**Product**

A working brass theodolite of early 19th century pattern, with a compass, standing on its own base. It measures horizontal and vertical angles.

**Who needs it and why**

Surveying schools, museums and collectors want an instrument that can be used for real measurements, and not a display copy. They expect to adjust and repair it themselves.

**Volume and cost**

- About 40 a year.
- A premium product: quality of reading and finish come before cost.

**Size and mass**

- Stands unfastened on a pillar top 150 mm across, at every elevation.
- At most 450 mm high with the telescope level.
- At most 600 mm long with the telescope closed and covered, for its case.
- At most 6 kg.

**Measuring**

- Turns through a full 360 degrees.
- Sights from 40 degrees below level to 45 degrees above, with a reading at every elevation in that range.
- Both angles read to 2 minutes of arc or finer.
- The zero of the horizontal scale can be set on magnetic north, within 2 degrees.

**Aiming**

- The telescope stays where the hand leaves it.
- Fine adjustment of both angles: at least 1.5 degrees each way, at most 15 minutes a turn, with no lost motion on turning back.
- Magnifies at least 20 times.
- Focuses from 6 m to the far distance.

**Upkeep**

- The user can check and correct the line of sight in the field. After that it should be true to 10 seconds of arc.
- Levels can be adjusted with simple hand tools.

**Environment**

- Outdoors in dry weather, and handled with bare hands.
- Carried often, so the compass must survive jolts.

# The design

**What the brief comes down to**

Three loads matter: the telescope's overbalance about its axle, the push of a finger on a tall instrument with a small foot, and jolts in carrying. Forces are small. Accuracy rests on bearings, scales and the removal of play.

**Decisions**

1. **Scale size.** A minute of arc at radius R is R/3438. The horizontal circle is 252 mm across, and its vernier's edge lies at radius 118 mm, where a minute is 0.034 mm. Half that radius would leave 0.017 mm, a sixth of the 0.1 mm line width. The circle is divided to quarter degrees, and 15 vernier spaces cover 14 of them, so it reads 15/15 = 1 minute. A solid 3 mm disc would weigh 1.27 kg (π × 126² × 3 mm³ of brass); a rim on four spokes weighs about 0.6 kg.

2. **Three vertical bearings.** A circle fixed to the stand would be simpler, but its zero could be set on north only by shifting the base. So the circle has its own centre, which turns in a socket and is locked by a thumbscrew. The socket swivels on the flange's spigot and has a second thumbscrew. A bronze spindle screwed to the upper plate (the alidade) turns inside that centre. Three disc springs pull the plate down on the centre's 20 mm face with 95 N. That resists 95 N × 10 mm = 0.95 N m of tipping, about twice the telescope's overbalance. There is no end stop.

3. **Two opposite verniers.** The spindle has 0.04 mm of play, so it can stand 0.02 mm off centre. That is 0.02/118, or 35 seconds. The mean of two opposite readings cancels it.

4. **Telescope in open vees, not fixed to the axle.** A fixed telescope is checked by swinging it right over. Even at 20 times magnification it would be about 470 mm long, so its axle would have to stand about 250 mm above the plate to clear the compass. In Y-shaped supports (wyes), the telescope is checked by rolling it or laying it in end for end, and the axle stands only 166.5 mm up. The frames are a third shorter, and the telescope itself lies at 232 mm.

5. **A semicircle below the axle.** A full circle in the telescope's plane would cut through the tube, which lies 65.5 mm above the axle. The semicircle has a radius of 130 mm and hangs clear of the compass. Its crossbar carries the wyes. It is divided 50 degrees each way.

6. **Drag that holds the telescope.** Two disc springs press with 290 N and squeeze one frame between a keyed washer and the axle's shoulder. At a friction of 0.15 and mean radii of 6.7 and 4.7 mm, the drag is 290 × 0.15 × 11.4 mm = 0.5 N m. The overbalance is estimated at 0.47 N m at worst. These faces stay ungreased, and a set screw locks the nut. The washer's flats have 0.04 mm of play, 2.6 mm from the centre, which would let a steep telescope sink back by 0.04/2.6, or 0.9 degrees. So an M2 screw in the washer's rim presses them together; it is slackened whenever the nut is reset. A separate clamp on the arc holds the final aim.

7. **Slow motion with a captive screw.** A screw working against a return spring needs that spring to overcome drag and overbalance. Here the M3 x 0.5 screw is captive in one ball post and threaded through another, so it drives both ways. At 140.5 mm from the axis a turn gives 0.5/140.5, or 12 minutes; M4 with its usual 0.7 mm pitch would give 17. A slot allows 5.5 mm each way. Disc springs seat the posts, and a split ball with a pinch screw closes on the thread.

8. **Optics.** The objective is a 25 mm doublet of 500 mm focus. Two 30 mm eye lenses, with 18 mm between their crowns, act as 30 × 30/(60 − 18) = 21.4 mm, so the telescope magnifies 500/21.4 = 23 times. The objective slides out 60 mm. It is in focus on the distance at 7 mm, so 53 mm remain, and the nearest focus is 500 + 500²/53 = 5,200 mm. Four screws shift the cross lines while the user sights.

9. **Compass in the middle of the plate.** The needle is 106 mm long, so a degree at its tip is 0.9 mm. The ring is marked every 2 degrees. A rod under the dial wedges up a sleeve, which lifts the needle off its point and against the glass for carrying. Screws and dowels nearby are brass. The pivot and the disc springs are steel.

10. **Foot.** The turned base stands on a brass plate 6 mm thick and 150 mm across, as wide as the pillar. With the telescope steep, its end stands 0.57 m up. On a beech base 132 mm across, without the plate, a push there of only (3.1 − 0.47)/0.57 = 4.6 N would tip the instrument, which can then fall on someone's feet. With the plate, 56 N × 74 mm = 4.1 N m, and it takes (4.1 − 0.47)/0.57 = 6.4 N, or 5.9 N at 0.62 m with the objective drawn out. That has to be tested with a hand's knock. Even the full 6 kg, with 59 N × 75 mm = 4.4 N m, would bring it only to (4.4 − 0.47)/0.57 = 6.9 N. So three holes in the plate's rim take 5 mm screws into the pillar, and the instructions must call for them wherever people can push the instrument. With the lower thumbscrew backed out, it lifts off its flange to let a screwdriver in. On a 150 mm pillar these screws stand only 75 − 68.5 = 6.5 mm from the edge, where wood can split and stone can break away, so their hold has to be tested too. Wood usually asks for 3 diameters, so before release the holes must move in to 75 − 15 = 60 mm, clear of a narrower base.

**How the pieces are made at 40 a year**

No mould or die pays at this number.

- *Turned from C360 brass bar:* flange, socket, centre, posts, screws, nuts, caps and cells. Outside threads that meet a shoulder end in reliefs.
- *Phosphor bronze:* the spindle, so that unlike metals run together.
- *C260 plate:* circle, semicircle and alidade, cut out and faced on both sides to 3 mm. The bore and the scale are done in one set-up, so that they share a centre. The foot plate is turned from thicker plate.
- *Lost-wax castings in CC754S:* the two frames. Sole, boss and bearing are machined in one set-up, so both carry the axle at one height.
- *Milled C360:* wyes, clamps and verniers, with inside corners to suit the cutter.
- *Drawn C260 tube:* telescope and levels. Once the telescope's two collars are soldered on, they are turned between centres in one set-up and lapped alike within 0.01 mm.
- *Steel:* tangent screws in 303 stainless and the hardened O1 pivot, turned; the needle, cut from sheet.
- *Beech:* the base, turned and painted.
- *Finish:* visible brass is lacquered against hands and damp, except the clip pins, which are only polished, and the collars where they lie in the wyes, which stay bare, as a film would spoil their match. The dial and degree ring are silvered, and the telescope is black inside.

**Bought parts**

Lenses, reticle, cover glass, needle jewel, level vials, disc springs, dowels, spring pins, rivets, O-ring, studs, and standard screws, nuts and washers.

**Assembly**

1. Before finishing, screw the frames to the bare alidade with the axle running free. Drill and ream the dowel holes through both, then take them apart.
2. Screw the foot plate and the flange to the base, and add the socket.
3. Build the spindle, needle lifter, compass box and dial on the alidade.
4. Screw the circle to its centre, and slip two rim clamps on before the alidade covers it. Screw one clamp to the alidade, then add the keyed washer, springs and tail screw from below.
5. Lower this into the socket. Fit verniers, magnifier, needle and glass.
6. Fit one frame, then the axle with semicircle and arc clamp, the vertical vernier, and the second frame. Set the drag, lock the nut and tighten the keyed washer's screw.
7. Fit tangent screws, the clamps' tightening screws with their copper shoes, plate levels and wyes.
8. Solder the telescope's fittings, then turn and lap its collars together. Add its level and optics, and lay it in the wyes. Close the clips and adjust.

**Check against the brief**

| Target | Verdict |
|---|---|
| 40 a year, premium | Processes suit it; not costed |
| 150 mm pillar | Met: foot plate 150 mm |
| Stands at every elevation | To be tested: about 56 N × 74 mm = 4.1 N m against 0.47 |
| 450 mm high, level | Met: 407 mm |
| 600 mm long | Met: 542 mm over both caps |
| 6 kg | To be weighed: estimate 5.7 kg |
| Measures both angles | Open: nothing levels the stand, and 0.09 mm across its foot tilts the axis by 2 minutes. A levelling head must be added under the flange, within the 43 mm and 0.3 kg that are left |
| Full turn | Met: 360 degrees, no end stop |
| 40 down, 45 up, with readings | Met: moves 50 down and 62 up, reads to 50 each way |
| Read to 2 minutes | Divided to 1 minute; reading by eye to be tested |
| North within 2 degrees | To be tested |
| Telescope stays put | To be tested: the margin is thin, with 0.5 N m of drag against 0.47. If it sinks, the nut must press the springs to 0.75 mm, for about 0.75 N m |
| Fine adjustment, 1.5 degrees and 15 minutes | Met: 2.2 degrees each way, at most 12.5 minutes a turn |
| No lost motion | To be tested |
| 20 times | Met: 23 |
| Focus from 6 m | Met if the order holds the objective's focus within 1%: 5.2 m, at most 5.8 m |
| Sight line checked and corrected in the field | Met: wyes and reticle screws |
| True to 10 seconds | Not met yet: 6 seconds from the collars, lapped together, and 11 from the objective slide |
| Levels adjusted with hand tools | Met: tommy bar and pin spanner |
| Repaired by the user | Not shown for the compass: its pivot and glass are cemented, so the glass must be bedded in soft putty and the pivot made to screw in |
| Dry weather, handling | Lacquer and paint; wear to be tested |
| Compass survives jolts | To be tested with the needle lifted |

The sight line depends on the telescope's two collars. Turned singly, they would be alike only within about 0.02 mm, which would shift one end by 0.014 mm in its vee over 243 mm, or 12 seconds. So they are trued together after soldering, alike within 0.01 mm, at the cost of another operation: 0.007 mm over 243 mm is 6 seconds. The objective slide's 0.04 mm of play lets it shift 0.02 mm at the tube's mouth, and so 0.027 mm at the objective, which stands further out, when focused on the distance. That can add 0.027/500, or 11 seconds, so the slide must be lapped to its tube with 0.01 mm of play, for 3.

Other trade-offs:

- The last 12 degrees of elevation can't be read.
- The magnifier serves one vernier; the other two may need a hand lens; if so, each must get a magnifier.
- The foot plate adds 0.9 kg to carry, and an instrument that isn't screwed down still tips at a push of 5.9 N. That stays open: 150 mm and 6 kg leave little to gain, so the buyer must be asked whether it may be screwed down in use.

design.py (build123d, millimetres) builds the pieces and their assembly, and ends with product, the parts list, where each made piece names the folder of its shop programs. Its other words: bodies: what moves as one, the first standing still; joins: how the copies of a body hold; joints: a tree, each at 0 in the pose drawn; stops: copies that meet at the end of a range; couples: gears, screws, belts and cables; followers: pushed along until they touch; order: each copy with the way it comes from, and how far; show: about six seconds of the product at work; yearly: how many are made in a year; spec: the ratings, loads, sizes and flows of such a product; tolerances: datums, sizes and fits that matter, by piece. Part 1 of 3:

FILE: design.py
"""Brass wye theodolite with compass, on a turned wooden stand."""
from math import atan, cos, degrees, radians, sin, sqrt, tan

from build123d import *


# General
PLAY = 0.04  # running and sliding fits, off the shaft
GAP = 0.05  # soldered and cemented seats
PLATE, TUBE_WALL = 3, 1
BEVEL = 30  # the slope that a 120 degree cutter leaves
SEAT = 0.3  # tube ends are bored this much larger
PITCH = {1.6: 0.35, 2: 0.4, 2.5: 0.45, 3: 0.5, 4: 0.7, 15: 0.5}  # ISO metric; M15 is fine
CLEAR = {1.6: 1.8, 2: 2.2, 3: 3.4, 4: 4.5}  # ISO 273
HEAD = {1.6: (3, 1.1), 2: (3.8, 1.3), 2.5: (4.5, 1.8), 3: (5.5, 2), 4: (7, 2.6)}  # ISO 1207 and ISO 2009: diameter, cheese height
CONE = {1.6: 1, 3: 1.65}  # ISO 2009: height of the head, whose countersink is to ISO 15065
SUNK, TIP = 0.2, 0.5  # heads and tips lie this deep where another plate passes

# Disc springs: outside, bore, thickness, free height, fitted height
DISCS = {
    "Axle spring": (12, 4.2, 0.6, 1, 0.85),  # 290 N
    "Spindle spring": (12, 4.2, 0.4, 0.8, 0.67),  # 95 N
    "Post spring": (8, 4.2, 0.3, 0.55, 0.45),  # 70 N
    "Knob spring": (6, 3.2, 0.3, 0.45, 0.42),  # 30 N
}
FITTED = {name: size[-1] for name, size in DISCS.items()}

# Stand and vertical axis
BASE_R, BASE_H = 62, 53.5
FOOT_PLATE_R, FOOT_PLATE_T = 75, 6  # as wide as the pillar
PILLAR_SCREWS, PILLAR_HOLE = (68.5, 3, 33), 5.5  # for 5 mm screws into the pillar
FLANGE_R, FLANGE_T, FLANGE_H = 39, 4, 15
WOOD_SCREWS, WOOD_PILOT = (31, 3, 93), 2.1  # patterns are (radius, count, first angle)
SOCKET_R, SOCKET_H = 11.2, 38.5
SPIGOT_D, SPIGOT_H, STEM_D, STEM_H = 14, 24, 24, 11.5
LOCK_Z, LOCK_ANGLE = (13, 32.5), -39
GROOVE_W, GROOVE_DEEP = 5, 0.8  # the thumbscrews' tips run in these
THUMB_L, RIM_SCREW_L, KNOB_R = 14, 8.5, 8.5
SPINDLE_D, TAIL_D, TAIL_L = 12, 8, 7
REGISTER_D, CENTRE_H = 20, 27
CIRCLE_SCREWS, SPINDLE_SCREWS = (19, 4, 35), (13.5, 4, 45)
SPINDLE_R, SPINDLE_T, SPINDLE_SUNK = 19.5, 4.5, 1.2  # its flange carries the dial
WASHER_R, WASHER_T = 9, 3.5
END_DEEP, POST_DEEP = 9, 3.2  # blind threads
NIB_D, NIB_Z = 4, WASHER_T + 3 * FITTED["Spindle spring"]  # the spindle's end carries its springs, and their screw tightens on it

# Circle and alidade
CIRCLE_R, CIRCLE_IN, SPOKE_W, SPOKE_ANGLE = 126, 105, 20, 35
FLOAT = 0.3  # between a scale and the plate that passes over it
ARM_R, ARM_W, WINDOW_W, WINDOW_IN = 147, 50, 26, 86
LEDGE_X, LEDGE_Y, WING_X, WING_Y, OPENING_X = 82.5, 49, 48, 84, 73
ARM_HOLES, ARM_HOLE_D = [(-135, -14), (107.5, -16)], 1.5

# Clamps and slow motions; x runs outward from the edge of a rim
CLAMP_W, CLAMP_H, CLAMP_TAIL, JAW_L, THUMB_X = 14, 10, 2.7, 14, -1.6
LIP, LIP_T, LIP_EDGE, LIP_CLEAR, RIM_GAP = 3, 2.5, 1.2, 0.05, 0.5
SHOE_D, SHOE_L = 3.2, 2
WINDOW_X, THROAT = LIP + 2 * FLOAT, PLATE + 0.5
ARM_POST_X, ARC_POST_X, POST_Y, NUT_Y, SLOW = 14.5, 7.5, 19.5, 4, 5.5
FIXED_X, SLIDE_TOP, POST_FLOAT, POST_SLACK = 9, FLOAT - 0.1, 0.15, 0.35
FIXED_SCREWS = [(FIXED_X, 3.2), (FIXED_X, -3.2)]
POST_D, POST_SHOULDER, SPLIT_W, SPLIT_Z, PINCH_Z = 4, 5.5, 0.4, -0.5, 3.4
NECK_R, BALL_R, BALL_Z, TANGENT_D, TANGENT_L, KNOB_SEAT = 2.4, 4, 7.5, 3, 32, 2.5
BALL_FACE = sqrt(BALL_R**2 - (TANGENT_D / 2) ** 2)
SPRING_FACE = sqrt(BALL_R**2 - (DISCS["Knob spring"][1] / 2) ** 2)  # where the first spring's bore meets the ball
KNOB_Z = SPRING_FACE + 2 * FITTED["Knob spring"]
KNOB_PIN_D, KNOB_PIN_L, KNOB_PIN_Z = 0.8, 5, 3  # a cross pin through the knob's neck
VERNIER_T, VERNIER_W, VERNIER_SCREW = 1.5, 22, (6.5, 7.5)
EDGE_T, EDGE_GAP = 0.2, 0.1  # the verniers' feather edges, and their gap over the circle
VERNIER_DROP = PLATE + FLOAT - EDGE_GAP
VERNIER_NOSE = (VERNIER_T + VERNIER_DROP - EDGE_T) / tan(radians(BEVEL))
VERNIER_R = CIRCLE_R - VERNIER_NOSE
LOUPE_X, LOUPE_T, LOUPE_R, LOUPE_TAB, LOUPE_RIVET, LOUPE_HOLE = 4.5, 3, 8.7, 3, 1.2, 1.25
LOUPE_AT, LOUPE_Z, LOUPE_POCKET = LOUPE_X + VERNIER_NOSE, 4, 0.8  # folded flat, it is centred on the vernier's edge
LOUPE_ANGLE, LOUPE_RANGE = 72, (0, 128.4)
LOUPE_D, LOUPE_EDGE, LOUPE_FOCUS, CROWN_INDEX = 15, 2, 20, 1.52
CELL_D, CELL_Z = 15, 7  # the lens lies 15.5 above the vernier's edge, inside its focus, so that the end lines are sharp too
STANDARD_X, STANDARD_W, STANDARD_ANGLE = 75, 15, 30
STANDARD_SCREWS, STANDARD_SET = [(77.5, 11), (77.5, 20)], 1.6  # in slots, to set its gap from the semicircle
EDGE_X, EDGE_Y = -6, 7.7  # the feather edge of the vertical vernier

# Compass
BOX_R, BOX_IN, BOX_H, RING_Z, RING_R = 62.5, 54.5, 17, 10, 59
BOX_SCREWS = (58.5, 4, 0)
GLASS_R, GLASS_T, GLASS_Z = 60.5, 2, 14.5
DIAL_T, DIAL_SCREWS = 1, (10, 2, 90)
NEEDLE_L, NEEDLE_T, NEEDLE_Z, NEEDLE_ANGLE, RIDER_X = 106, 0.8, 9.6, 7, 10
PIVOT_D, CAP_D, RIDER_HOLE, RIDER_L = 3, 4, 1.7, 1.3
JEWEL_D, JEWEL_T, JEWEL_Z, CAP_H, CAP_SKIRT = 2, 1, 3.6, 4.5, 1.5
PIVOT_H = NEEDLE_Z + JEWEL_Z - JEWEL_T / 2
PIVOT_R, PIVOT_COLLAR, WELL_D = 1, 0.5, 9
PIVOT_POINT = [(PIVOT_R, 6), (0.3, PIVOT_H - 0.7), (0, PIVOT_H)]  # stoned sharp by hand
LIFTER_ANGLE, LIFTER_Z, LIFTER_D, LIFTER_L, LIFTER_TIP = -15, 1.8, 2, 65, 3  # the needle's lifter, under the dial
LIFTER_GAP, NEEDLE_LIFT = 0.3, GLASS_Z - NEEDLE_Z - CAP_H  # the needle can rise less than its vee is deep
LIFT, LIFTER_HEAD_R, LIFTER_HEAD_T, LIFTER_OUT = LIFTER_GAP + NEEDLE_LIFT, 4, 4, 6

# Plate levels
LEVEL_D, LEVEL_L, LEVEL_Z, STUD_X, STUD_L = 12, 64, 10, 38.5, 21
LEVEL_X, LEVEL_Y, PLUG_L, PLUG_SCREW, EAR_T = -78, -77, 6, 3, 2.5
CAPSTAN_T, TOMMY_D = 3.2, 1.2
LEVEL_WINDOW, LONG_WINDOW = (29, 8.5), (77, 12)
PLATE_VIAL, LONG_VIAL = (9.6, 50), (14.6, 140)  # bedded in plaster

# Frames, axle and semicircle
AXLE_H, FRAME_Y, FOOT_T, BOSS_R = 166.5, 60.5, 4, 12.5
LEG_ANGLE, LEG_W, FORK_Z, FOOT_CUT = 13.2, 16, 130, BOX_R + 2
FOOT_SCREWS = [(-43.5, 70.5), (0, 70.5), (43.5, 70.5)]
DOWELS, DOWEL_D, DOWEL_L = [(-28, 69), (28, 69)], 2.5, 6
JOURNAL_D, SPIDER_D, HUB_D, HUB_R, STUD_OUT = 8, 13, 15, 11, 17
KEY_W, KEY_L, KEY_PLAY, AXLE_STUD_L = 6, 2, 0.12, 22  # flats that turn a washer with the axle, and another with the spindle
KEY_HELD = 0.01  # each of the axle's flats and of the washer's flanks is finished within this
KEY_SCREW_D, KEY_SCREW_L, KEY_SCREW_Z = 2, 5, 1.4  # a brass set screw in the axle's keyed washer takes up the play on the flats
NUT_LOCK_D, NUT_LOCK_L, NUT_LOCK_Z = 2.5, 3, 2.1  # a brass set screw under the axle nut's neck locks it on the steel stud
ARC_R, ARC_IN, BAR_W, SPIDER_R = 130, 110, 14, 30
ARC_SCREWS = [(-22.5, 0), (0, -22.5), (22.5, 0)]
TILT, TILT_RANGE = 19.2, (-50.1, 62.1)  # down until a cheek meets the standard, up until the tube meets the arm

# Wyes
WYE_X, WYE_T, WYE_STEM, STEM_Z, SIGHT_Z = 121.5, 7.5, 6.5, 15, 65.5
CHEEK_W, CHEEK_T, CHEEK_Z, CHEEK_TOP = 17, 3, 4, 25.5
CHANNEL_W, CHANNEL_DEEP = WYE_STEM + 0.1, (WYE_STEM - PLATE) / 2
CHEEK_GAP, BACK_T = 0.3, 3.7
CHEEK_SCREW_Z, STEM_SCREWS = 8.5, [(-5.7, 19.5), (5.7, 19.5)]
LUG_Y, LUG_Z, LUG_R, PIN_D, PIN_HOLE, CLIP_R = 19.8, 3, 3.8, 2.5, 2.6, 21.5
FORK_W, FORK_DEEP = PLATE + 0.2, 8
PIN_RING_X, PIN_RING_R, PIN_RING_IN, PIN_RING_T, PIN_TENON = 20, 7, 4.2, 4, 2
PAD_W, PAD_T, PAD_DEEP = 8, 3, 2.3  # the cork is squeezed by a quarter

# Telescope; its pieces lie along z
TUBE_D, TUBE_FROM, TUBE_TO = 27, -254, 226
TUBE_BORE = TUBE_D - 2 * TUBE_WALL
COLLAR_D, SLEEVE_D, SLEEVE_L = 31, 28.4, 36.5
DRAW_L, DRAW_BORE, DRAW_TRAVEL = 100, 22, 60
SLIT_W, SLIT_L, SLIT_OFF, TAB_L, TAB_SET = 0.8, 22, 4.6, 5, 0.08  # eight equal tabs, which drag with 3 to 5 N
STOP_Z, STOP_BOSS_T, KEYWAY_W, KEYWAY_R = -10, 1.2, 2.2, 11.5  # a screw in a groove keys and stops the slide, on the far side
OBJECTIVE_D, OBJECTIVE_T, OBJECTIVE_Z, FOCUS = 25, 6, 22, 500
MOUTH_D, PLUG_DEEP, RETAINER_T = 26, 5, 3
EYE_LENS_D, EYE_LENS_T, EYE_FOCUS, SPACER_L, FIELD_Z, EYE_RING_T = 12, 1.8, 30, 19.5, -7, 2.5
RETICLE_D, RETICLE_Z, RETICLE_RING_D, RETICLE_SHIFT, RETICLE_FLANGE = 12, 13, 20, 0.8, 1.2
RETICLE_SCREWS, RETICLE_SCREW_Z, RETICLE_SEAT = (4, 60), -2.65, 9.7  # four screws in the inner bead
EYE_HEAD, EYE_SPIGOT, DRAG_Z, DRAG_W, DRAG_CORD = 3.5, 8, 8.2, 1.5, 1  # an O-ring drags on the eyepiece
BEADS_L, NOSE_D, NOSE_L, EYE_CAP_L = 7.5, 26, 5, 16
MOUTH_Z = -BEADS_L - NOSE_L - RETICLE_FLANGE
LONG_D, LONG_L, LONG_Z, RING_X = 17, 170, 24.5, 80
SPANNER_HOLES, SPANNER_D, SPANNER_DEEP = (6, 2, 35), 1.5, 2  # in the level's caps, for a pin spanner
PEG_X, PEG_D, PEG_HOLE, PEG_SEAT, PEG_FLANGE, PEG_L = 78, 4, 4.2, 5, 0.5, 8.3  # the long level's adjustable mounts
RING_FLAT = LONG_Z - TUBE_D / 2 - PEG_FLANGE - 3 * FITTED["Post spring"]

# Threads between made pieces: diameter, pitch, from and to along the piece's z
THREAD = {
    "thumbscrew": (4, PITCH[4], 0, THUMB_L - 1.5),
    "rim screw": (4, PITCH[4], 0, RIM_SCREW_L - 1.5),
    "tangent screw": (TANGENT_D, PITCH[TANGENT_D], -TANGENT_L, -7.5),
    "capstan screw": (3, PITCH[3], TIP - FOOT_T - PLATE, -1.2),
    "capstan nut": (3, PITCH[3], 0, CAPSTAN_T),
    "level peg": (3, PITCH[3], 4.3, PEG_L),
    "long tube": (15.5, 0.5, LONG_L / 2 - 4, LONG_L / 2),
    "long tube, eye end": (15.5, 0.5, -LONG_L / 2, 4 - LONG_L / 2),
    "level cap": (15.5, 0.5, -2.8, -1),
    "magnifier cell": (CELL_D, PITCH[CELL_D], -LOUPE_T / 2, LOUPE_T / 2 - 1),
    "nose": (NOSE_D, 0.5, -BEADS_L - NOSE_L, -BEADS_L - 1.5),
    "eye cap": (NOSE_D, 0.5, -NOSE_L - 1, 0),
    "eyepiece seat": (16, 0.75, -8, -1),
    "eyepiece": (16, 0.75, DRAG_Z + DRAG_W / 2, 15),
    "objective cell": (MOUTH_D, 0.5, OBJECTIVE_Z + OBJECTIVE_T - 1, SLEEVE_L),
    "retainer": (MOUTH_D, 0.5, 0, RETAINER_T),
    "objective cap": (MOUTH_D, 0.5, -PLUG_DEEP, -1.5),
}

# Scales: the ticks' angles, and {every nth tick: its inner and outer radius}
LASER_TICK, CUT_TICK = (0.16, 0.3), (0.1, 0.09)  # width and depth
DIVISION, VERNIER_N = 0.25, 15  # quarter degrees, read to single minutes
VERNIER_STEP = DIVISION * (VERNIER_N - 1) / VERNIER_N
ARC_ZERO, EDGE_R = STANDARD_ANGLE - 90, ARC_R + EDGE_X  # with the telescope level, the arc's zero stands at the vernier's index
CIRCLE_SCALE = ([k * DIVISION for k in range(1440)], {20: (114, 121.5), 4: (115.3, 121.5), 1: (116.5, 121.5)})
VERNIER_SCALE = ([(k - VERNIER_N / 2) * VERNIER_STEP for k in range(VERNIER_N + 1)], {5: (VERNIER_R, VERNIER_R + 4.2), 1: (VERNIER_R, VERNIER_R + 3)})
# the longer ticks also stand out in the vernier's window, between its edge and the clamp's lip
ARC_SCALE = ([ARC_ZERO + k * DIVISION for k in range(-200, 201)], {20: (121.5, 126.7), 4: (122.5, 125.8), 1: (123.3, 125)})
SLOPE_SCALE = ([ARC_ZERO + degrees(atan(k / 100)) for k in range(-100, 101)], {5: (113.5, 117), 1: (115, 117)})  # gradients, per cent
# a folded vernier: its index is the middle line, and it reads both up and down
STANDARD_SCALE = ([k * VERNIER_STEP for k in range(-7, 8)], {7: (EDGE_R - 4.2, EDGE_R + 0.3), 1: (EDGE_R - 2.7, EDGE_R + 0.3)})
RING_SCALE = (range(0, 360, 2), {5: (BOX_IN, BOX_IN + 3.5), 1: (BOX_IN, BOX_IN + 2)})
DIAL_SCALE = ([k * 11.25 for k in range(32)], {4: (15.5, 51.5), 2: (36.5, 51.5), 1: (43.5, 51.5)})
CIRCLE_LINES, ARC_LINES, ARC_LINE_SPAN = (108, 111, 114, 121.5), (111.5, 113.5, 117, 121.5, 126.7), (-178, -2)

# Bought slotted screws: head, thread, length
SCREWS = {
    "Circle screw": ("countersunk", 3, 6), "Spindle screw": ("countersunk", 3, 6), "Box screw": ("countersunk", 3, 8),
    "Arc screw": ("raised countersunk", 3, 6), "Cheek screw": ("raised countersunk", 3, 6), "End screw": ("cheese", 4, 10),
    "Clamp screw": ("cheese", 3, 6), "Post screw": ("cheese", 2.5, 3), "Pinch screw": ("countersunk", 1.6, 4),
    "Standard screw": ("cheese", 3, 6), "Vernier screw": ("cheese", 2, 4), "Stop screw": ("cheese", 2, 3),
    "Dial screw": ("cheese", 2, 3), "Stem screw": ("cheese", 2, 10), "Plug screw": ("cheese", 1.6, 3), "Tail screw": ("cheese", 2.5, 8),
}
UP = (Align.CENTER, Align.CENTER, Align.MIN)
DOWN = (Align.CENTER, Align.CENTER, Align.MAX)
LIFTER_AXIS = Pos(Z=LIFTER_Z) * Rot(Z=LIFTER_ANGLE) * Rot(Y=90)  # z runs outward


def outline(*points, plane=Plane.XY):
    """A closed outline, anticlockwise. (x, y, r) is reached by an arc, convex if r is positive."""
    with BuildSketch(plane) as sketch:
        with BuildLine():
            for a, b in zip(points, points[1:] + points[:1]):
                RadiusArc(a[:2], b[:2], -b[2]) if len(b) == 3 else Line(a[:2], b)
        make_face()
    return sketch.sketch


def turned(*points):
    """Revolves a half section of (radius, z) points about z."""
    revolve(outline(*points, plane=Plane.XZ), Axis.Z)


def polar(r, angle):
    return r * cos(radians(angle)), r * sin(radians(angle))


def both(at, z):
    """Two places that face outward, z each side of a middle."""
    return [at * Rot(Y=180) * Pos(Z=z), at * Pos(Z=z)]


def ring(at, r, count, first):
    return [at * Rot(Z=first + k * 360 / count) * Pos(r) for k in range(count)]


def stack(at, name, count):
    """Disc springs in series, the first with its rim down."""
    return [at * Pos(Z=(k + k % 2) * FITTED[name]) * Rot(X=180 * k) for k in range(count)]


def drilled(d, depth):
    Cylinder(d / 2, depth, align=DOWN, mode=Mode.SUBTRACT)


def tapped(d, depth):
    """A blind thread, with the tapping hole that runs on below it."""
    drilled(d, depth)
    drilled(d - PITCH[d], depth + 3 * PITCH[d])


def sunk(d, below=0):
    """A clearance hole for a countersunk screw."""
    CounterSinkHole(CLEAR[d] / 2, d / 2 + CONE[d] + below, 2 * PLATE, 90)


def flats(end, play):
    """Two flats on a shaft's lower end, for a keyed washer."""
    with Locations(*[(s * ((KEY_W - play) / 2 + 1), 0, end) for s in (1, -1)]):
        Box(2, JOURNAL_D, KEY_L + FLOAT, align=UP, mode=Mode.SUBTRACT)


def far_leg(thickness, angle):
    """The plane of a sheet beyond a bend that starts at x = 0, with an inside radius of one thickness."""
    z = 2 * thickness if angle > 0 else -thickness
    return Plane(Pos(Z=z) * Rot(Y=-angle) * Pos(Z=-z))


def fold(width, thickness, angle):
    """Adds that bend, and gives the plane beyond it."""
    end = outline((-width / 2, 0), (width / 2, 0), (width / 2, thickness), (-width / 2, thickness), plane=Plane.YZ)
    revolve(end, Axis((0, 0, 2 * thickness), (0, -1, 0)) if angle > 0 else Axis((0, 0, -thickness), (0, 1, 0)), abs(angle))
    return far_leg(thickness, angle)


def ticks(angles, spans):
    """Angle, inner radius and outer radius of each tick of a scale."""
    return [(angle, *next(span for n, span in spans.items() if k % n == 0)) for k, angle in enumerate(angles)]


def engrave(scale, plane, size=CUT_TICK):
    wide, deep = size
    cuts = [plane.location * Rot(Z=a) * Pos(r0, -wide / 2, -deep) * Solid.make_box(r1 - r0, wide, 1) for a, r0, r1 in ticks(*scale)]
    add(cuts, mode=Mode.SUBTRACT)


def scribe(radii, z, start=0, end=360):
    """The concentric lines of a scale."""
    wide, deep = CUT_TICK
    for r in radii:
        a, b = r - wide / 2, r + wide / 2
        groove = outline((a, z - deep), (b, z - deep), (b, z), (a, z), plane=Plane.XZ.rotated((0, 0, start)))
        revolve(groove, Axis.Z, end - start, mode=Mode.SUBTRACT)


def sleeve(outer, bore, length):
    with BuildPart() as part:
        Cylinder(outer / 2, length, align=UP)
        if bore:
            Hole(bore / 2)
    return part.part


# Stand and vertical axis

def make_foot_plate():
    """It widens and weights the stand. Screws through its rim fasten it to the pillar."""
    r, top = FOOT_PLATE_R, FOOT_PLATE_T
    with BuildPart() as part:
        turned((0, 0), (r - 1, 0), (r, 1, 1), (r, top - 1), (r - 1, top, 1), (0, top))
        with PolarLocations(*PILLAR_SCREWS):
            Hole(PILLAR_HOLE / 2)
        with Locations(Rot(X=180)), PolarLocations(*WOOD_SCREWS):
            CounterSinkHole(CLEAR[3] / 2, 3.05 + SUNK, FOOT_PLATE_T, 90)
    return part.part


def make_base():
    with BuildPart() as part:
        turned((0, FOOT_PLATE_T), (BASE_R, FOOT_PLATE_T), (BASE_R, 8.5), (59.5, 11, 2.5), (58.5, 11), (58.5, 13),
               (35.5, 38.5, -29), (37.5, 47, -18), (37.5, BASE_H, 3.3), (0, BASE_H))
        with Locations((0, 0, BASE_H)), PolarLocations(*WOOD_SCREWS):
            drilled(WOOD_PILOT, 14)  # pilot holes
        with Locations(Pos(Z=FOOT_PLATE_T) * Rot(X=180)), PolarLocations(*WOOD_SCREWS):
            drilled(WOOD_PILOT, 14)
    return part.part

def make_flange():
    r, z, top = (SPIGOT_D - PLAY) / 2, FLANGE_H + LOCK_Z[0], FLANGE_H + SPIGOT_H
    with BuildPart() as part:
        turned((0, 0), (FLANGE_R, 0), (FLANGE_R, 1.3), (FLANGE_R - 2, 3.3, 2), (36.5, 3.3), (36.5, FLANGE_T), (27, FLANGE_T), (27, 5.5),
               (14.5, FLANGE_H, -14.5), (r, FLANGE_H), (r, z - GROOVE_W / 2), (r - GROOVE_DEEP, z - GROOVE_W / 2),
               (r - GROOVE_DEEP, z + GROOVE_W / 2), (r, z + GROOVE_W / 2), (r, top - 1), (r - 1, top), (0, top))
        with Locations((0, 0, FLANGE_T)), PolarLocations(*WOOD_SCREWS):
            CounterSinkHole(CLEAR[3] / 2, 3.05, FLANGE_T, 90)
    return part.part


def make_socket():
    seat = SOCKET_H - STEM_H - 0.5
    with BuildPart() as part:
        turned((SPIGOT_D / 2, 0), (SOCKET_R - 0.8, 0), (SOCKET_R, 0.8, 0.8), (SOCKET_R, 20.5), (12, 20.5), (15, 25, -10), (17.5, 28.5, 4.5),
               (17.5, SOCKET_H - 0.5), (17, SOCKET_H), (STEM_D / 2, SOCKET_H), (STEM_D / 2, seat), (SPIGOT_D / 2, seat))
        with Locations(*[Pos(Z=z) * Rot(Y=-90) for z in LOCK_Z]):
            drilled(4, 20)
    return part.part


def make_thumbscrew(thread="thumbscrew", length=THUMB_L):
    d, _, _, end = THREAD[thread]
    top = length + 3
    with BuildPart() as part:
        turned((0, 0), (1.5, 0), (d / 2, 0.5), (d / 2, end), (1.5, end), (1.5, length), (KNOB_R - 0.8, length),
               (KNOB_R, length + 0.8, 0.8), (KNOB_R, top - 0.8), (KNOB_R - 0.8, top, 0.8), (4, top), (4, top + 0.7), (0, top + 0.7))
    return part.part


def make_rim_screw():
    return make_thumbscrew("rim screw", RIM_SCREW_L)

def make_centre():
    """The outer bearing. It carries the circle, and its top face bears the alidade."""
    r, z, top = (STEM_D - PLAY) / 2, LOCK_Z[1] - SOCKET_H, CENTRE_H + PLATE + FLOAT
    register = (REGISTER_D - PLAY) / 2
    with BuildPart() as part:
        turned((9.5, -STEM_H), (r - 0.5, -STEM_H), (r, 0.5 - STEM_H), (r, z - GROOVE_W / 2), (r - GROOVE_DEEP, z - GROOVE_W / 2),
               (r - GROOVE_DEEP, z + GROOVE_W / 2), (r, z + GROOVE_W / 2), (r, 0), (15.5, 0), (15.5, CENTRE_H - 5), (16.5, CENTRE_H - 4, -1),
               (24, CENTRE_H - 4), (24, CENTRE_H), (register, CENTRE_H), (register, top), (SPINDLE_D / 2, top),
               (SPINDLE_D / 2, TAIL_L), (TAIL_D / 2, TAIL_L), (TAIL_D / 2, 0), (9.5, 0))
        with Locations((0, 0, CENTRE_H)), PolarLocations(*CIRCLE_SCREWS):
            drilled(3, 5)
    return part.part


def make_spindle():
    r, tail, end = (SPINDLE_D - PLAY) / 2, (TAIL_D - PLAY) / 2, -(CENTRE_H + 2 * PLATE + FLOAT + KEY_L)
    step, nib, tip = end + KEY_L + TAIL_L + 1, NIB_D / 2, end + KEY_L - NIB_Z
    with BuildPart() as part:
        turned((0, tip), (nib - 0.15, tip), (nib, tip + 0.15), (nib, end), (tail - 0.3, end), (tail, end + 0.3), (tail, step), (r - 0.5, step),
               (r, step + 0.5), (r, 0), (SPINDLE_R, 0), (SPINDLE_R, SPINDLE_T), (WELL_D / 2, SPINDLE_T), (WELL_D / 2, 0), (0, 0))
        flats(end, KEY_PLAY)
        drilled(PIVOT_D, 6)
        with Locations((0, 0, SPINDLE_T)):
            with PolarLocations(*SPINDLE_SCREWS):
                sunk(3, SPINDLE_SUNK)
            with PolarLocations(*DIAL_SCREWS):
                Hole(1)
        with Locations(LIFTER_AXIS * Pos(Z=SPINDLE_R)):
            drilled(CLEAR[LIFTER_D], SPINDLE_R)
        with Locations(Pos(Z=tip) * Rot(X=180)):
            tapped(2.5, END_DEEP)
    return part.part


def make_dome_washer():
    with BuildPart() as part:
        turned((CLEAR[4] / 2, 0), (WASHER_R, 0), (WASHER_R, 1), (WASHER_R - 2.5, WASHER_T, 2.5), (CLEAR[4] / 2, WASHER_T))
    return part.part


# Circle and alidade

def make_circle():
    """Twelve like sectors make up the divided rim."""
    (angles, spans), count, start = CIRCLE_SCALE, 12, -DIVISION / 2
    with BuildPart() as sector:
        side = outline((CIRCLE_IN, 0), (CIRCLE_R, 0), (CIRCLE_R, PLATE), (CIRCLE_IN, PLATE), plane=Plane.XZ.rotated((0, 0, start)))
        revolve(side, Axis.Z, 360 / count)
        scribe(CIRCLE_LINES, PLATE, start, start + 360 / count)
        engrave((angles[:len(angles) // count], spans), Plane.XY.offset(PLATE))
    with BuildPart() as part:
        with BuildSketch():
            for angle in (SPOKE_ANGLE, SPOKE_ANGLE + 90):
                Rectangle(2 * CIRCLE_R, SPOKE_W, angle)
            Circle(CIRCLE_IN, mode=Mode.INTERSECT)
            Circle(30)  # hub
            Circle(REGISTER_D / 2, mode=Mode.SUBTRACT)
        extrude(amount=PLATE)
        with Locations((0, 0, PLATE)), PolarLocations(*CIRCLE_SCREWS):
            sunk(3, SUNK)
        with PolarLocations(0, count):
            add(sector.part)
    return part.part


def make_alidade():
    arm, post = ARM_W / 2, CIRCLE_R + ARM_POST_X
    vernier_x, vernier_y = CIRCLE_R + VERNIER_SCREW[0], VERNIER_SCREW[1]
    with BuildPart() as part:
        with BuildSketch():
            add(outline((0, 0), (ARM_R, 0), (sqrt(ARM_R**2 - arm**2), arm, ARM_R), (103, arm), (85, 41, -18), (LEDGE_X, 41),
                        (LEDGE_X, LEDGE_Y), (70, LEDGE_Y), (68.5, 51.5), (50.5, 69.5, -18), (WING_X, 71), (WING_X, WING_Y), (0, WING_Y)))
            with BuildSketch(mode=Mode.SUBTRACT):
                add(outline((22, 8), (OPENING_X, 8), (OPENING_X, 41), (40, 41), (40, 62), (22, 62)))
                Circle(BOX_R, mode=Mode.SUBTRACT)
            add(outline((WINDOW_IN, 0, WINDOW_W / 2), (CIRCLE_R + WINDOW_X, 0), (CIRCLE_R + WINDOW_X, WINDOW_W / 2),
                        (WINDOW_IN + WINDOW_W / 2, WINDOW_W / 2)), mode=Mode.SUBTRACT)
            mirror(about=Plane.YZ)
            mirror(about=Plane.XZ)
            with Locations((post, 0)):
                SlotCenterToCenter(2 * (SLOW - POST_SLACK), POST_SHOULDER + 2 * POST_SLACK, 90, mode=Mode.SUBTRACT)
        extrude(amount=-PLATE)
        Hole(SPINDLE_D / 2)
        with Locations((post, POST_Y)):
            Hole(POST_D / 2)
        with Locations(*DOWELS, *[(x, -y) for x, y in DOWELS]):
            Hole(DOWEL_D / 2)
        with Locations(*ARM_HOLES):
            Hole(ARM_HOLE_D / 2)
        with Locations(*FOOT_SCREWS, *[(x, -y) for x, y in FOOT_SCREWS], (-vernier_x, vernier_y)):
            Hole(1.5)
        with Locations(*STANDARD_SCREWS, *[(-CIRCLE_R - x, y) for x, y in FIXED_SCREWS], (LEVEL_X, STUD_X), (LEVEL_X, -STUD_X)):
            Hole(1.5)
        with PolarLocations(*SPINDLE_SCREWS):
            Hole(1.5)
        with Locations((vernier_x, vernier_y), (vernier_x, -vernier_y), (-vernier_x, -vernier_y)):
            Hole(1)
        with Locations(Pos(Z=-PLATE) * Rot(X=180)), PolarLocations(*BOX_SCREWS):
            sunk(3, SUNK)
    return part.part


VERNIER_FACE = Pos(VERNIER_NOSE, 0, EDGE_T - VERNIER_DROP) * Rot(Y=BEVEL) * Pos(VERNIER_R) * Rot(Z=180)  # the plane of its ticks


def make_vernier(foot=9.5, screws=(2, 2)):
    """x runs inward: the foot lies on the arm, and the nose slopes down over the clamp's lip to a feather edge on the circle."""
    heel = VERNIER_DROP / tan(radians(BEVEL))
    with BuildPart() as part:
        side = outline((-foot, 0), (0, 0), (heel, -VERNIER_DROP), (VERNIER_NOSE, -VERNIER_DROP), (VERNIER_NOSE, EDGE_T - VERNIER_DROP),
                       (0, VERNIER_T), (-foot, VERNIER_T), plane=Plane.XZ)
        extrude(side, VERNIER_W / 2, both=True)
        for sign, d in zip((1, -1), screws):
            with Locations((-VERNIER_SCREW[0], sign * VERNIER_SCREW[1])):
                Hole(CLEAR[d] / 2)
        engrave(VERNIER_SCALE, Plane(VERNIER_FACE))
    return part.part


def make_long_vernier():
    with BuildPart() as part:
        add(make_vernier(19.5, (3, 2)))
        with Locations(*[(-x, y) for x, y in FIXED_SCREWS]):
            Hole(CLEAR[3] / 2)  # room for the tips of the clamp's screws
    return part.part


def make_magnifier_foot():
    """The origin lies under the hinge. The ring folds down on its top; the tab's heel swings in the pocket."""
    top = LOUPE_Z - LOUPE_T / 2
    with BuildPart() as part:
        extrude(outline((-8, -5.2), (LOUPE_X, -5.2), (LOUPE_X, 11.5), (-8, 11.5)), top)
        with BuildSketch(Plane.XY.offset(top)):
            SlotCenterToCenter(LOUPE_T, LOUPE_TAB)
        extrude(amount=-LOUPE_POCKET, mode=Mode.SUBTRACT)
        with Locations((0, 0.75 * LOUPE_TAB), (0, -0.75 * LOUPE_TAB)):
            Box(3.6, LOUPE_TAB / 2, LOUPE_Z + 1.8, align=UP)
        with Locations((LOUPE_X - VERNIER_SCREW[0], VERNIER_SCREW[1])):
            Hole(CLEAR[3] / 2)
        with Locations(Pos(Z=LOUPE_Z) * Rot(X=90)):
            Hole(LOUPE_HOLE / 2)
    return part.part


def make_magnifier():
    """It folds down flat over the vernier. Its rivet nips the foot's lugs on its tab."""
    with BuildPart() as part:
        with BuildSketch() as plan:
            with Locations((-LOUPE_T / 2, 0)):
                Rectangle(LOUPE_AT, LOUPE_TAB, align=(Align.MIN, Align.CENTER))
            with Locations((LOUPE_AT, 0)):
                Circle(LOUPE_R)
                Circle(CELL_D / 2, mode=Mode.SUBTRACT)
            fillet([v for v in plan.vertices() if v.X > 0 and abs(v.Y) > 1], 1.5)
        extrude(amount=LOUPE_T / 2, both=True)
        with Locations(Rot(X=90)):
            Hole(LOUPE_HOLE / 2)
    return part.part


def make_magnifier_cell():
    d, _, start, end = THREAD["magnifier cell"]
    r, bore, seat, top = LOUPE_R - 0.2, d / 2 - 1.2, LOUPE_D / 2 + 2 * GAP, CELL_Z + LOUPE_EDGE
    with BuildPart() as part:
        turned((bore, start), (d / 2 - 0.3, start), (d / 2, start + 0.3), (d / 2, end), (d / 2 - 0.4, end), (d / 2 - 0.4, LOUPE_T / 2),
               (r, LOUPE_T / 2), (r, top), (seat, top), (seat, CELL_Z), (bore, CELL_Z))
    return part.part


def make_clamp(holes, d, top, clear=0):
    """The screw's shoe pinches the rim against the lip, which is right over it. z = 0 is the face of the scale."""
    end, crest = holes[0][0] + 4.5, (LIP_T - LIP_EDGE) / tan(radians(BEVEL)) - LIP
    with BuildPart() as part:
        side = outline((-JAW_L, -CLAMP_H), (3.3, -CLAMP_H), (3.3, -CLAMP_TAIL), (end, -CLAMP_TAIL), (end, top), (LIP, top), (LIP, LIP_T),
                       (crest, LIP_T), (-LIP, LIP_EDGE), (-LIP, clear), (RIM_GAP, clear), (RIM_GAP, -THROAT), (-JAW_L, -THROAT), plane=Plane.XZ)
        extrude(side, CLAMP_W / 2, both=True)
        with Locations(*holes):
            Hole(d / 2)
        with Locations((THUMB_X, 0, -THROAT)):
            drilled(4, CLAMP_H)
    return part.part


def make_fixed_clamp():
    """Its lip runs just clear of the circle, and nearer than the vernier, which so stays off the divisions when it is locked."""
    return make_clamp(FIXED_SCREWS, CLEAR[3], FLOAT, LIP_CLEAR)


def make_arm_clamp():
    return make_clamp([(ARM_POST_X, 0)], POST_D, SLIDE_TOP)


def make_arc_clamp():
    return make_clamp([(ARC_POST_X, 0)], POST_D, SLIDE_TOP)


def make_shoe():
    """It lies loose in the clamp's thread. Its back is crowned, so that the screw's tip can't turn it on the rim."""
    with BuildPart() as part:
        turned((0, 0), (SHOE_D / 2, 0), (SHOE_D / 2, SHOE_L - 0.3), (0.5, SHOE_L), (0, SHOE_L))
    return part.part


def make_post(shank, *shoulder):
    """A ball post. A disc spring on its shank draws it onto its seat, so that it swivels without shake."""
    r = (POST_D - PLAY) / 2
    neck = BALL_Z - sqrt(BALL_R**2 - NECK_R**2)
    with BuildPart() as part:
        turned((0, -shank), (r - 0.15, -shank), (r, 0.15 - shank), (r, shoulder[0][1]), *shoulder, (4, 1), (NECK_R, 2.6, -1.6), (NECK_R, neck),
               (BALL_R, BALL_Z, BALL_R), (0, BALL_Z + BALL_R, BALL_R))
        with Locations(Pos(Z=BALL_Z) * Rot(X=90)):
            Hole(TANGENT_D / 2)
        with Locations(Pos(Z=-shank) * Rot(X=180)):
            tapped(2.5, POST_DEEP)
    return part.part


BEARING_SHANK, NUT_SHANK = PLATE + FITTED["Post spring"], PLATE + FLOAT + CLAMP_TAIL + FITTED["Post spring"]
PINCH = Pos(NECK_R - SUNK, 0, PINCH_Z) * Rot(Y=90)


def make_bearing_post():
    return make_post(BEARING_SHANK, (4, 0))


def make_nut_post():
    """It is seated on its clamp and floats over the plate. Its ball is split, and a screw pinches the play out of the thread."""
    r, seat = (POST_SHOULDER - PLAY) / 2, SLIDE_TOP - FLOAT - PLATE
    with BuildPart() as part:
        add(make_post(NUT_SHANK, (r, seat), (r, POST_FLOAT), (4, POST_FLOAT)))
        with Locations((0, 0, SPLIT_Z)):
            Box(SPLIT_W, 3 * BALL_R, 2 * BALL_Z, align=UP, mode=Mode.SUBTRACT)
        with Locations(PINCH * Pos(Z=SUNK)):
            Hole(0.8)
            CounterSinkHole(CLEAR[1.6] / 2, 0.8 + CONE[1.6] + SUNK, NECK_R, 90)
    return part.part


KNOB_PIN = Pos(Z=KNOB_PIN_Z) * Rot(X=90)


def make_tangent_screw():
    """Captive in the bearing post. The knob is drilled with it and pinned while it presses two springs, which hold the collar to the ball."""
    d, _, tip, end = THREAD["tangent screw"]
    r, seat, step = (d - PLAY) / 2, (KNOB_SEAT - PLAY) / 2, KNOB_Z - 0.2
    with BuildPart() as part:
        turned((0, tip), (1.1, tip), (d / 2, tip + 0.4), (d / 2, end), (1.15, end), (1.15, end + 1), (2.25, -4.5), (2.25, -BALL_FACE),
               (r, -BALL_FACE), (r, step), (seat, step), (seat, 12.9), (1, 13.2), (0, 13.2))
        with Locations(Pos(Z=KNOB_Z) * KNOB_PIN):
            Hole(KNOB_PIN_D / 2)
    return part.part


def make_tangent_knob():
    with BuildPart() as part:
        turned((KNOB_SEAT / 2, 0), (2.3, 0), (2.3, 4.2), (4.8, 6.7, -2.5), (7.2, 6.7), (7.2, 8.7, 1.05), (KNOB_SEAT / 2, 8.7))
        with Locations(KNOB_PIN):
            Hole(KNOB_PIN_D / 2)
    return part.part


STANDARD_AXIS = Pos(2 * PLATE - AXLE_H, -STANDARD_X)  # the axle, seen from the standard's bend
STATION = STANDARD_AXIS * Rot(Z=STANDARD_ANGLE) * Pos(ARC_R)
FEATHER = STATION * Pos(EDGE_X, 0, EDGE_T) * Rot(Y=BEVEL) * Pos(-EDGE_R)  # the plane of its ticks


def make_standard():
    """The vertical vernier, on a leg that stands on the alidade. x runs down the leg. The point on its inner edge reads the gradients."""
    side, guide = SLOW + CLAMP_W / 2, ARC_POST_X + POST_SHOULDER / 2 + POST_SLACK
    rise = PLATE - EDGE_T
    run = rise / tan(radians(BEVEL))
    with BuildPart() as part:
        with BuildSketch():
            Rectangle(43, STANDARD_W, align=(Align.MAX, Align.CENTER))  # leg
            with Locations(STATION):
                add(outline((-12, -20.5), (14.5, -20.5), (14.5, 24.5), (-12, 24.5), (-12, 1), (-13, 0), (-12, -1)))
                add(outline((EDGE_X, -side), (guide, -side), (guide, side), (EDGE_X, side)), mode=Mode.SUBTRACT)
        extrude(amount=PLATE)
        edge = STATION * Pos(EDGE_X, 0, EDGE_T)
        extrude(edge * outline((0, 0), (run, rise), (-run, rise), plane=Plane.XZ), EDGE_Y, both=True, mode=Mode.SUBTRACT)
        with Locations(edge * Pos(Y=EDGE_Y), edge * Pos(Y=-EDGE_Y)):
            Cone(0, run, rise, align=UP, mode=Mode.SUBTRACT)
        with Locations(STATION * Pos(ARC_POST_X, POST_Y)):
            Hole(POST_D / 2)
        with BuildSketch(fold(STANDARD_W, PLATE, -90)):
            Rectangle(25, STANDARD_W, align=(Align.MIN, Align.CENTER))  # foot
            with Locations(*[(y - PLATE / 2 + FLOAT, x - STANDARD_X) for x, y in STANDARD_SCREWS]):
                SlotCenterToCenter(STANDARD_SET, CLEAR[3], mode=Mode.SUBTRACT)
        extrude(amount=PLATE)
        engrave(STANDARD_SCALE, Plane(FEATHER))
    return part.part


# Compass

def make_compass_box():
    with BuildPart() as part:
        turned((BOX_IN, 0), (BOX_R, 0), (BOX_R, 3, 1.5), (BOX_R, BOX_H), (GLASS_R + 0.25, BOX_H), (GLASS_R + 0.25, GLASS_Z),
               (RING_R, GLASS_Z), (RING_R, RING_Z), (BOX_IN, RING_Z))
        with Locations(Rot(X=180)), PolarLocations(*BOX_SCREWS):
            tapped(3, 6)
        with Locations(LIFTER_AXIS * Pos(Z=BOX_R + 2)):
            drilled(LIFTER_D, 12)
    return part.part


def make_dial():
    with BuildPart() as part:
        Cylinder(BOX_IN - 0.2, DIAL_T, align=UP)
        Hole(2.25)
        with PolarLocations(*DIAL_SCREWS):
            Hole(CLEAR[2] / 2)
        engrave(DIAL_SCALE, Plane.XY.offset(DIAL_T), LASER_TICK)
    return part.part


def make_degree_ring():
    with BuildPart() as part:
        add(sleeve(2 * RING_R - 0.3, 2 * BOX_IN - 1, DIAL_T))
        engrave(RING_SCALE, Plane.XY.offset(DIAL_T), LASER_TICK)
    return part.part


def make_pivot():
    r = (PIVOT_D - PLAY) / 2
    with BuildPart() as part:
        turned((0, -4), (r - 0.2, -4), (r, -3.7), (r, 0), (2, 0), (2, PIVOT_COLLAR), (PIVOT_R, PIVOT_COLLAR), *PIVOT_POINT)
    return part.part

def make_lifter():
    """A sleeve on the pivot. The rod's tip wedges up its cone, and it lifts the needle off the point against the glass."""
    bore, top = PIVOT_R + GAP, NEEDLE_Z - CAP_SKIRT - LIFTER_GAP
    foot = LIFTER_Z + 0.38 * LIFTER_D - LIFTER_TIP  # where the cone would meet the axis
    with BuildPart() as part:
        turned((bore, PIVOT_COLLAR), (1.8, PIVOT_COLLAR), (1.8, foot + 1.8), (3.5, foot + 3.5), (3.5, 3.5), (1.8, 3.5), (1.8, top), (bore, top))
    return part.part


def make_lifter_head():
    """Cemented on its rod so that it seats on the box as the needle's cap reaches the glass."""
    r, bore = LIFTER_HEAD_R, LIFTER_D / 2
    with BuildPart() as part:
        turned((bore, 0), (r - 0.4, 0), (r, 0.4), (r, LIFTER_HEAD_T - 0.4), (r - 0.4, LIFTER_HEAD_T), (bore, LIFTER_HEAD_T))
    return part.part


def make_needle():
    with BuildPart() as part:
        with BuildSketch():
            add(outline((0, -0.6), (NEEDLE_L / 2 - 3, -0.6), (NEEDLE_L / 2, 0), (NEEDLE_L / 2 - 3, 0.6), (0, 0.6)))
            mirror(about=Plane.YZ)
            Circle(3.25)
        extrude(amount=-NEEDLE_T)
        Hole(CAP_D / 2)
    return part.part


def make_needle_cap():
    """Its jewel lies well above the needle, which so hangs level."""
    r, hollow = (CAP_D - GAP) / 2, JEWEL_D / 2 + GAP
    with BuildPart() as part:
        turned((hollow, -CAP_SKIRT), (r, -CAP_SKIRT), (r, 0), (3.5, 0), (3.5, 0.8), (1.8, 2.3, -2), (2.6, 3), (2.6, 3.6), (0, CAP_H, 4.3),
               (0, JEWEL_Z), (hollow, JEWEL_Z))
    return part.part


def make_rider():
    """Slid along the magnetised needle until it balances the dip, and then fixed."""
    z = RIDER_L / 2
    with BuildPart() as part:
        turned((RIDER_HOLE / 2, -z), (1.25, -z), (1.25, z, 2), (RIDER_HOLE / 2, z))
    return part.part


# Levels

def seat_in(d):
    """The bored end of a tube."""
    return d - 2 * TUBE_WALL + SEAT

def level_tube(d, length, window, seat, deep):
    with BuildPart() as part:
        Cylinder(d / 2, length)
        Hole(d / 2 - TUBE_WALL)
        with Locations(*both(Pos(), length / 2)):
            drilled(seat, deep)
        with BuildSketch(Plane.YZ):
            SlotOverall(*window, 90)
        extrude(amount=d, mode=Mode.SUBTRACT)
    return part.part


def make_level_tube():
    with BuildPart() as part:
        add(level_tube(LEVEL_D, LEVEL_L, LEVEL_WINDOW, seat_in(LEVEL_D), PLUG_L + 1))
        with Locations(*both(Pos(), LEVEL_L / 2)), Locations(Pos(Z=-PLUG_SCREW) * Rot(X=90)):
            drilled(CLEAR[1.6], LEVEL_D)
    return part.part


def make_level_end():
    r, eye = (seat_in(LEVEL_D) - GAP) / 2, STUD_X - LEVEL_L / 2
    with BuildPart() as part:
        turned((0, -PLUG_L), (r, -PLUG_L), (r, 0), (6.5, 0), (6.5, 1), (2.4, 1), (2.4, eye - 3.2), (4, eye, 4), (0, eye + 4, 4))
        with Locations(*[(s * (EAR_T / 2 + 3), 0, 1) for s in (1, -1)]):
            Box(6, 14, 12, align=UP, mode=Mode.SUBTRACT)
        with Locations(Pos(Z=eye) * Rot(Y=90)):
            Hole(CLEAR[3] / 2)
        with Locations(Pos(0, r, -PLUG_SCREW) * Rot(X=-90)):
            tapped(1.6, 3.5)
    return part.part


def make_capstan_nut():
    with BuildPart() as part:
        turned((1.5, 0), (3.7, 0), (4, 0.3), (4, CAPSTAN_T - 0.3), (3.7, CAPSTAN_T), (1.5, CAPSTAN_T))
        with Locations(*[Rot(Z=a) * Pos(4, 0, CAPSTAN_T / 2) * Rot(Y=90) for a in range(30, 360, 60)]):
            drilled(TOMMY_D, 1.3)
    return part.part


def make_long_tube():
    d, _, start, end = THREAD["long tube"]
    with BuildPart() as part:
        add(level_tube(LONG_D, LONG_L, LONG_WINDOW, d, end - start))
        with Locations(*[Pos(Z=z) * Rot(Y=90) for z in (PEG_X, -PEG_X)]):
            drilled(PEG_HOLE, LONG_D)
    return part.part


def make_level_ring():
    """The flat on its underside rests on the springs."""
    r, end = (LONG_D + GAP) / 2, LONG_L / 2 - RING_X
    with BuildPart() as part:
        turned((r, -5.5), (9.4, -5.5), (9.4, -3.8), (9.4, 3.8, 7.5), (9.4, end), (r, end))
        with Locations((-RING_FLAT, 0)):
            Box(2, LONG_D, LONG_D, align=(Align.MAX, Align.CENTER, Align.CENTER), mode=Mode.SUBTRACT)
        with Locations(Pos(Z=PEG_X - RING_X) * Rot(Y=90)):
            drilled(PEG_HOLE, LONG_D)
    return part.part


def make_level_cap():
    """A pin spanner unscrews it, to let a tommy bar in to the capstan nut."""
    d, _, start, end = THREAD["level cap"]
    r, face = d / 2, 3.7
    with BuildPart() as part:
        turned((0, start), (r - 0.3, start), (r, start + 0.3), (r, end), (r - 0.4, end), (r - 0.4, 0), (9, 0), (9, 3.2, 1.9), (8, 3.2), (8, face),
               (4.8, face), (0, 6, 6.2))
        with Locations((0, 0, face)), PolarLocations(*SPANNER_HOLES):
            drilled(SPANNER_D, SPANNER_DEEP)
    return part.part


def make_level_peg():
    """A stud on the telescope. Its capstan nut, inside the level's end, draws the level down on three springs: 0.2 mm each way."""
    d, _, start, end = THREAD["level peg"]
    r, seat = (PEG_D - PLAY) / 2, (PEG_SEAT - GAP) / 2
    with BuildPart() as part:
        turned((0, -TUBE_WALL), (seat, -TUBE_WALL), (seat, 0), (4, 0), (4, PEG_FLANGE), (r, PEG_FLANGE), (r, start - 1), (1.15, start - 1),
               (1.15, start), (d / 2, start), (d / 2, end - 0.35), (1.15, end), (0, end))
    return part.part


# Frames, axle and semicircle

def frame_casting():
    """The far frame; y = 0 is the instrument's middle."""
    inner = FORK_Z * tan(radians(LEG_ANGLE))
    outer, neck = inner + LEG_W, LEG_W - (AXLE_H - FORK_Z) * tan(radians(LEG_ANGLE))
    a, b, top = FRAME_Y, FRAME_Y + PLATE, AXLE_H + BOSS_R
    with BuildPart() as part:
        with BuildSketch(Plane.XZ):
            add(outline((-outer, 0), (-inner, 0), (0, FORK_Z), (inner, 0), (outer, 0), (neck, AXLE_H), (-neck, AXLE_H)))
            Rectangle(2 * WING_X, FOOT_T, align=(Align.CENTER, Align.MIN))
            with Locations((0, AXLE_H)):
                Circle(BOSS_R)
        extrude(amount=-WING_Y)
        side = outline((a - 1.5, 0), (WING_Y, 0), (WING_Y, FOOT_T - 1.5), (WING_Y - 1.5, FOOT_T, 1.5), (b + 2.5, FOOT_T), (b, FOOT_T + 2.5, -2.5),
                       (b, top + 1), (a, top + 1), (a, FOOT_T + 4), (a - 1.5, FOOT_T, -6.1), plane=Plane.YZ)
        extrude(side, WING_X + 1, both=True, mode=Mode.INTERSECT)
        Cylinder(FOOT_CUT, 3 * FOOT_T, mode=Mode.SUBTRACT)
    return part.part


def make_frame():
    """The sole, the boss and the bearing are machined together, so that both frames carry the axle at one height."""
    with BuildPart() as part:
        add(frame_casting())
        with Locations(Pos(Z=AXLE_H) * Rot(X=90)):
            Hole(JOURNAL_D / 2)
        with Locations(*FOOT_SCREWS):
            Hole(CLEAR[3] / 2)
        with Locations(*DOWELS):
            Hole(DOWEL_D / 2)
        with Locations((STUD_X, -LEVEL_Y), (-STUD_X, -LEVEL_Y)):
            Hole(1.5)
    return part.part


def make_capstan_screw():
    d, _, tip, end = THREAD["capstan screw"]
    with BuildPart() as part:
        turned((0, tip), (1.15, tip), (d / 2, tip + 0.35), (d / 2, end), (1.15, end), (1.15, 0), (3.75, 0), (3.75, 3.6), (3.35, 4), (0, 4))
        with Locations(Pos(Z=2) * Rot(Y=90)):
            Hole(TOMMY_D / 2)
    return part.part


AXLE_ENDS = (-FRAME_Y - PLATE - KEY_L, FRAME_Y + PLATE + FLOAT)  # the far washer stands clear of its frame


def make_axle():
    r, hub, seat = (JOURNAL_D - PLAY) / 2, (HUB_D - PLAY) / 2, (SPIDER_D - GAP) / 2
    near, far = AXLE_ENDS
    with BuildPart() as part:
        turned((0, near), (r - 0.3, near), (r, near + 0.3), (r, -FRAME_Y), (5.3, -FRAME_Y), (6.4, -6.5), (hub - 0.7, -6.5), (hub, -5.8, 0.7), (hub, -5),
               (hub - 0.5, -5), (hub - 0.5, -4), (hub, -4), (hub, PLATE / 2), (seat, PLATE / 2), (seat, 5), (5.3, FRAME_Y), (r, FRAME_Y),
               (r, far - 0.3), (r - 0.3, far), (0, far))
        with Locations(Pos(Z=far), Pos(Z=near) * Rot(X=180)):
            tapped(4, END_DEEP)
        flats(near, PLAY)  # a close fit; the washer's screw takes up the rest
    return part.part


def make_spider():
    with BuildPart() as part:
        with BuildSketch():
            Rectangle(2 * SPIDER_R, BAR_W)
            Rectangle(BAR_W, SPIDER_R, align=(Align.CENTER, Align.MAX))
            Circle(HUB_R)
        extrude(amount=PLATE)
        Hole(SPIDER_D / 2)
        with Locations(*ARC_SCREWS):
            Hole(1.5)
    return part.part


def make_keyed_washer():
    """On the axle, a screw in its rim presses the flats together. Below the spindle that hole stays empty."""
    with BuildPart() as part:
        add(make_dome_washer())
        with BuildSketch():
            SlotCenterToCenter(KEY_W, KEY_W, 90)
        extrude(amount=KEY_L + FLOAT, mode=Mode.SUBTRACT)
        with Locations(Pos(WASHER_R, 0, KEY_SCREW_Z) * Rot(Y=90)):
            drilled(KEY_SCREW_D, WASHER_R - KEY_W / 2 + 0.2)
    return part.part


NUT_LOCK = Pos(0, -2, NUT_LOCK_Z) * Rot(X=90)  # on the stud's crest; z points outward


def make_axle_nut():
    """Through two disc springs it squeezes the near frame between washer and shoulder: a drag that holds the telescope at any tilt."""
    with BuildPart() as part:
        turned((2, 0), (6, 0), (6, 0.8), (6, 3.5, -1.6), (WASHER_R - 0.7, 3.5), (WASHER_R, 4.2, 0.7), (WASHER_R, 5.5),
               (WASHER_R - 0.7, 6.2, 0.7), (4.5, 6.2), (4.5, 6.6), (2, 6.6))
        with Locations(NUT_LOCK * Pos(Z=WASHER_R - 2)):
            drilled(NUT_LOCK_D, WASHER_R)
    return part.part


def make_semicircle():
    with BuildPart() as part:
        with BuildSketch() as plan:
            Circle(ARC_R)
            Circle(ARC_IN, mode=Mode.SUBTRACT)
            Rectangle(2 * ARC_R, ARC_R, align=(Align.CENTER, Align.MIN), mode=Mode.SUBTRACT)
            Rectangle(2 * WYE_X, BAR_W)
            Rectangle(BAR_W, WYE_X, align=(Align.CENTER, Align.MAX))
            Circle(HUB_R)
            with Locations((WYE_X, 0), (-WYE_X, 0)):
                Rectangle(CHEEK_W, CHEEK_TOP, align=(Align.CENTER, Align.MIN))
                with Locations((0, STEM_Z - 2)):
                    Rectangle(CHANNEL_W + FLOAT, CHEEK_TOP, align=(Align.CENTER, Align.MIN), mode=Mode.SUBTRACT)
            fillet([v for v in plan.vertices() if abs(v.Y - BAR_W / 2) < 0.01 and abs(v.X) > ARC_IN], 4)
        extrude(amount=-PLATE)
        Hole(HUB_D / 2)
        with Locations(*ARC_SCREWS):
            sunk(3)
        with Locations((WYE_X, 0), (-WYE_X, 0)):
            with Locations((0, CHEEK_SCREW_Z)):
                Hole(1.5)
            with Locations(*STEM_SCREWS):
                Hole(CLEAR[2] / 2)
        scribe(ARC_LINES, 0, *ARC_LINE_SPAN)
        engrave(ARC_SCALE, Plane.XY)
        engrave(SLOPE_SCALE, Plane.XY)
    return part.part
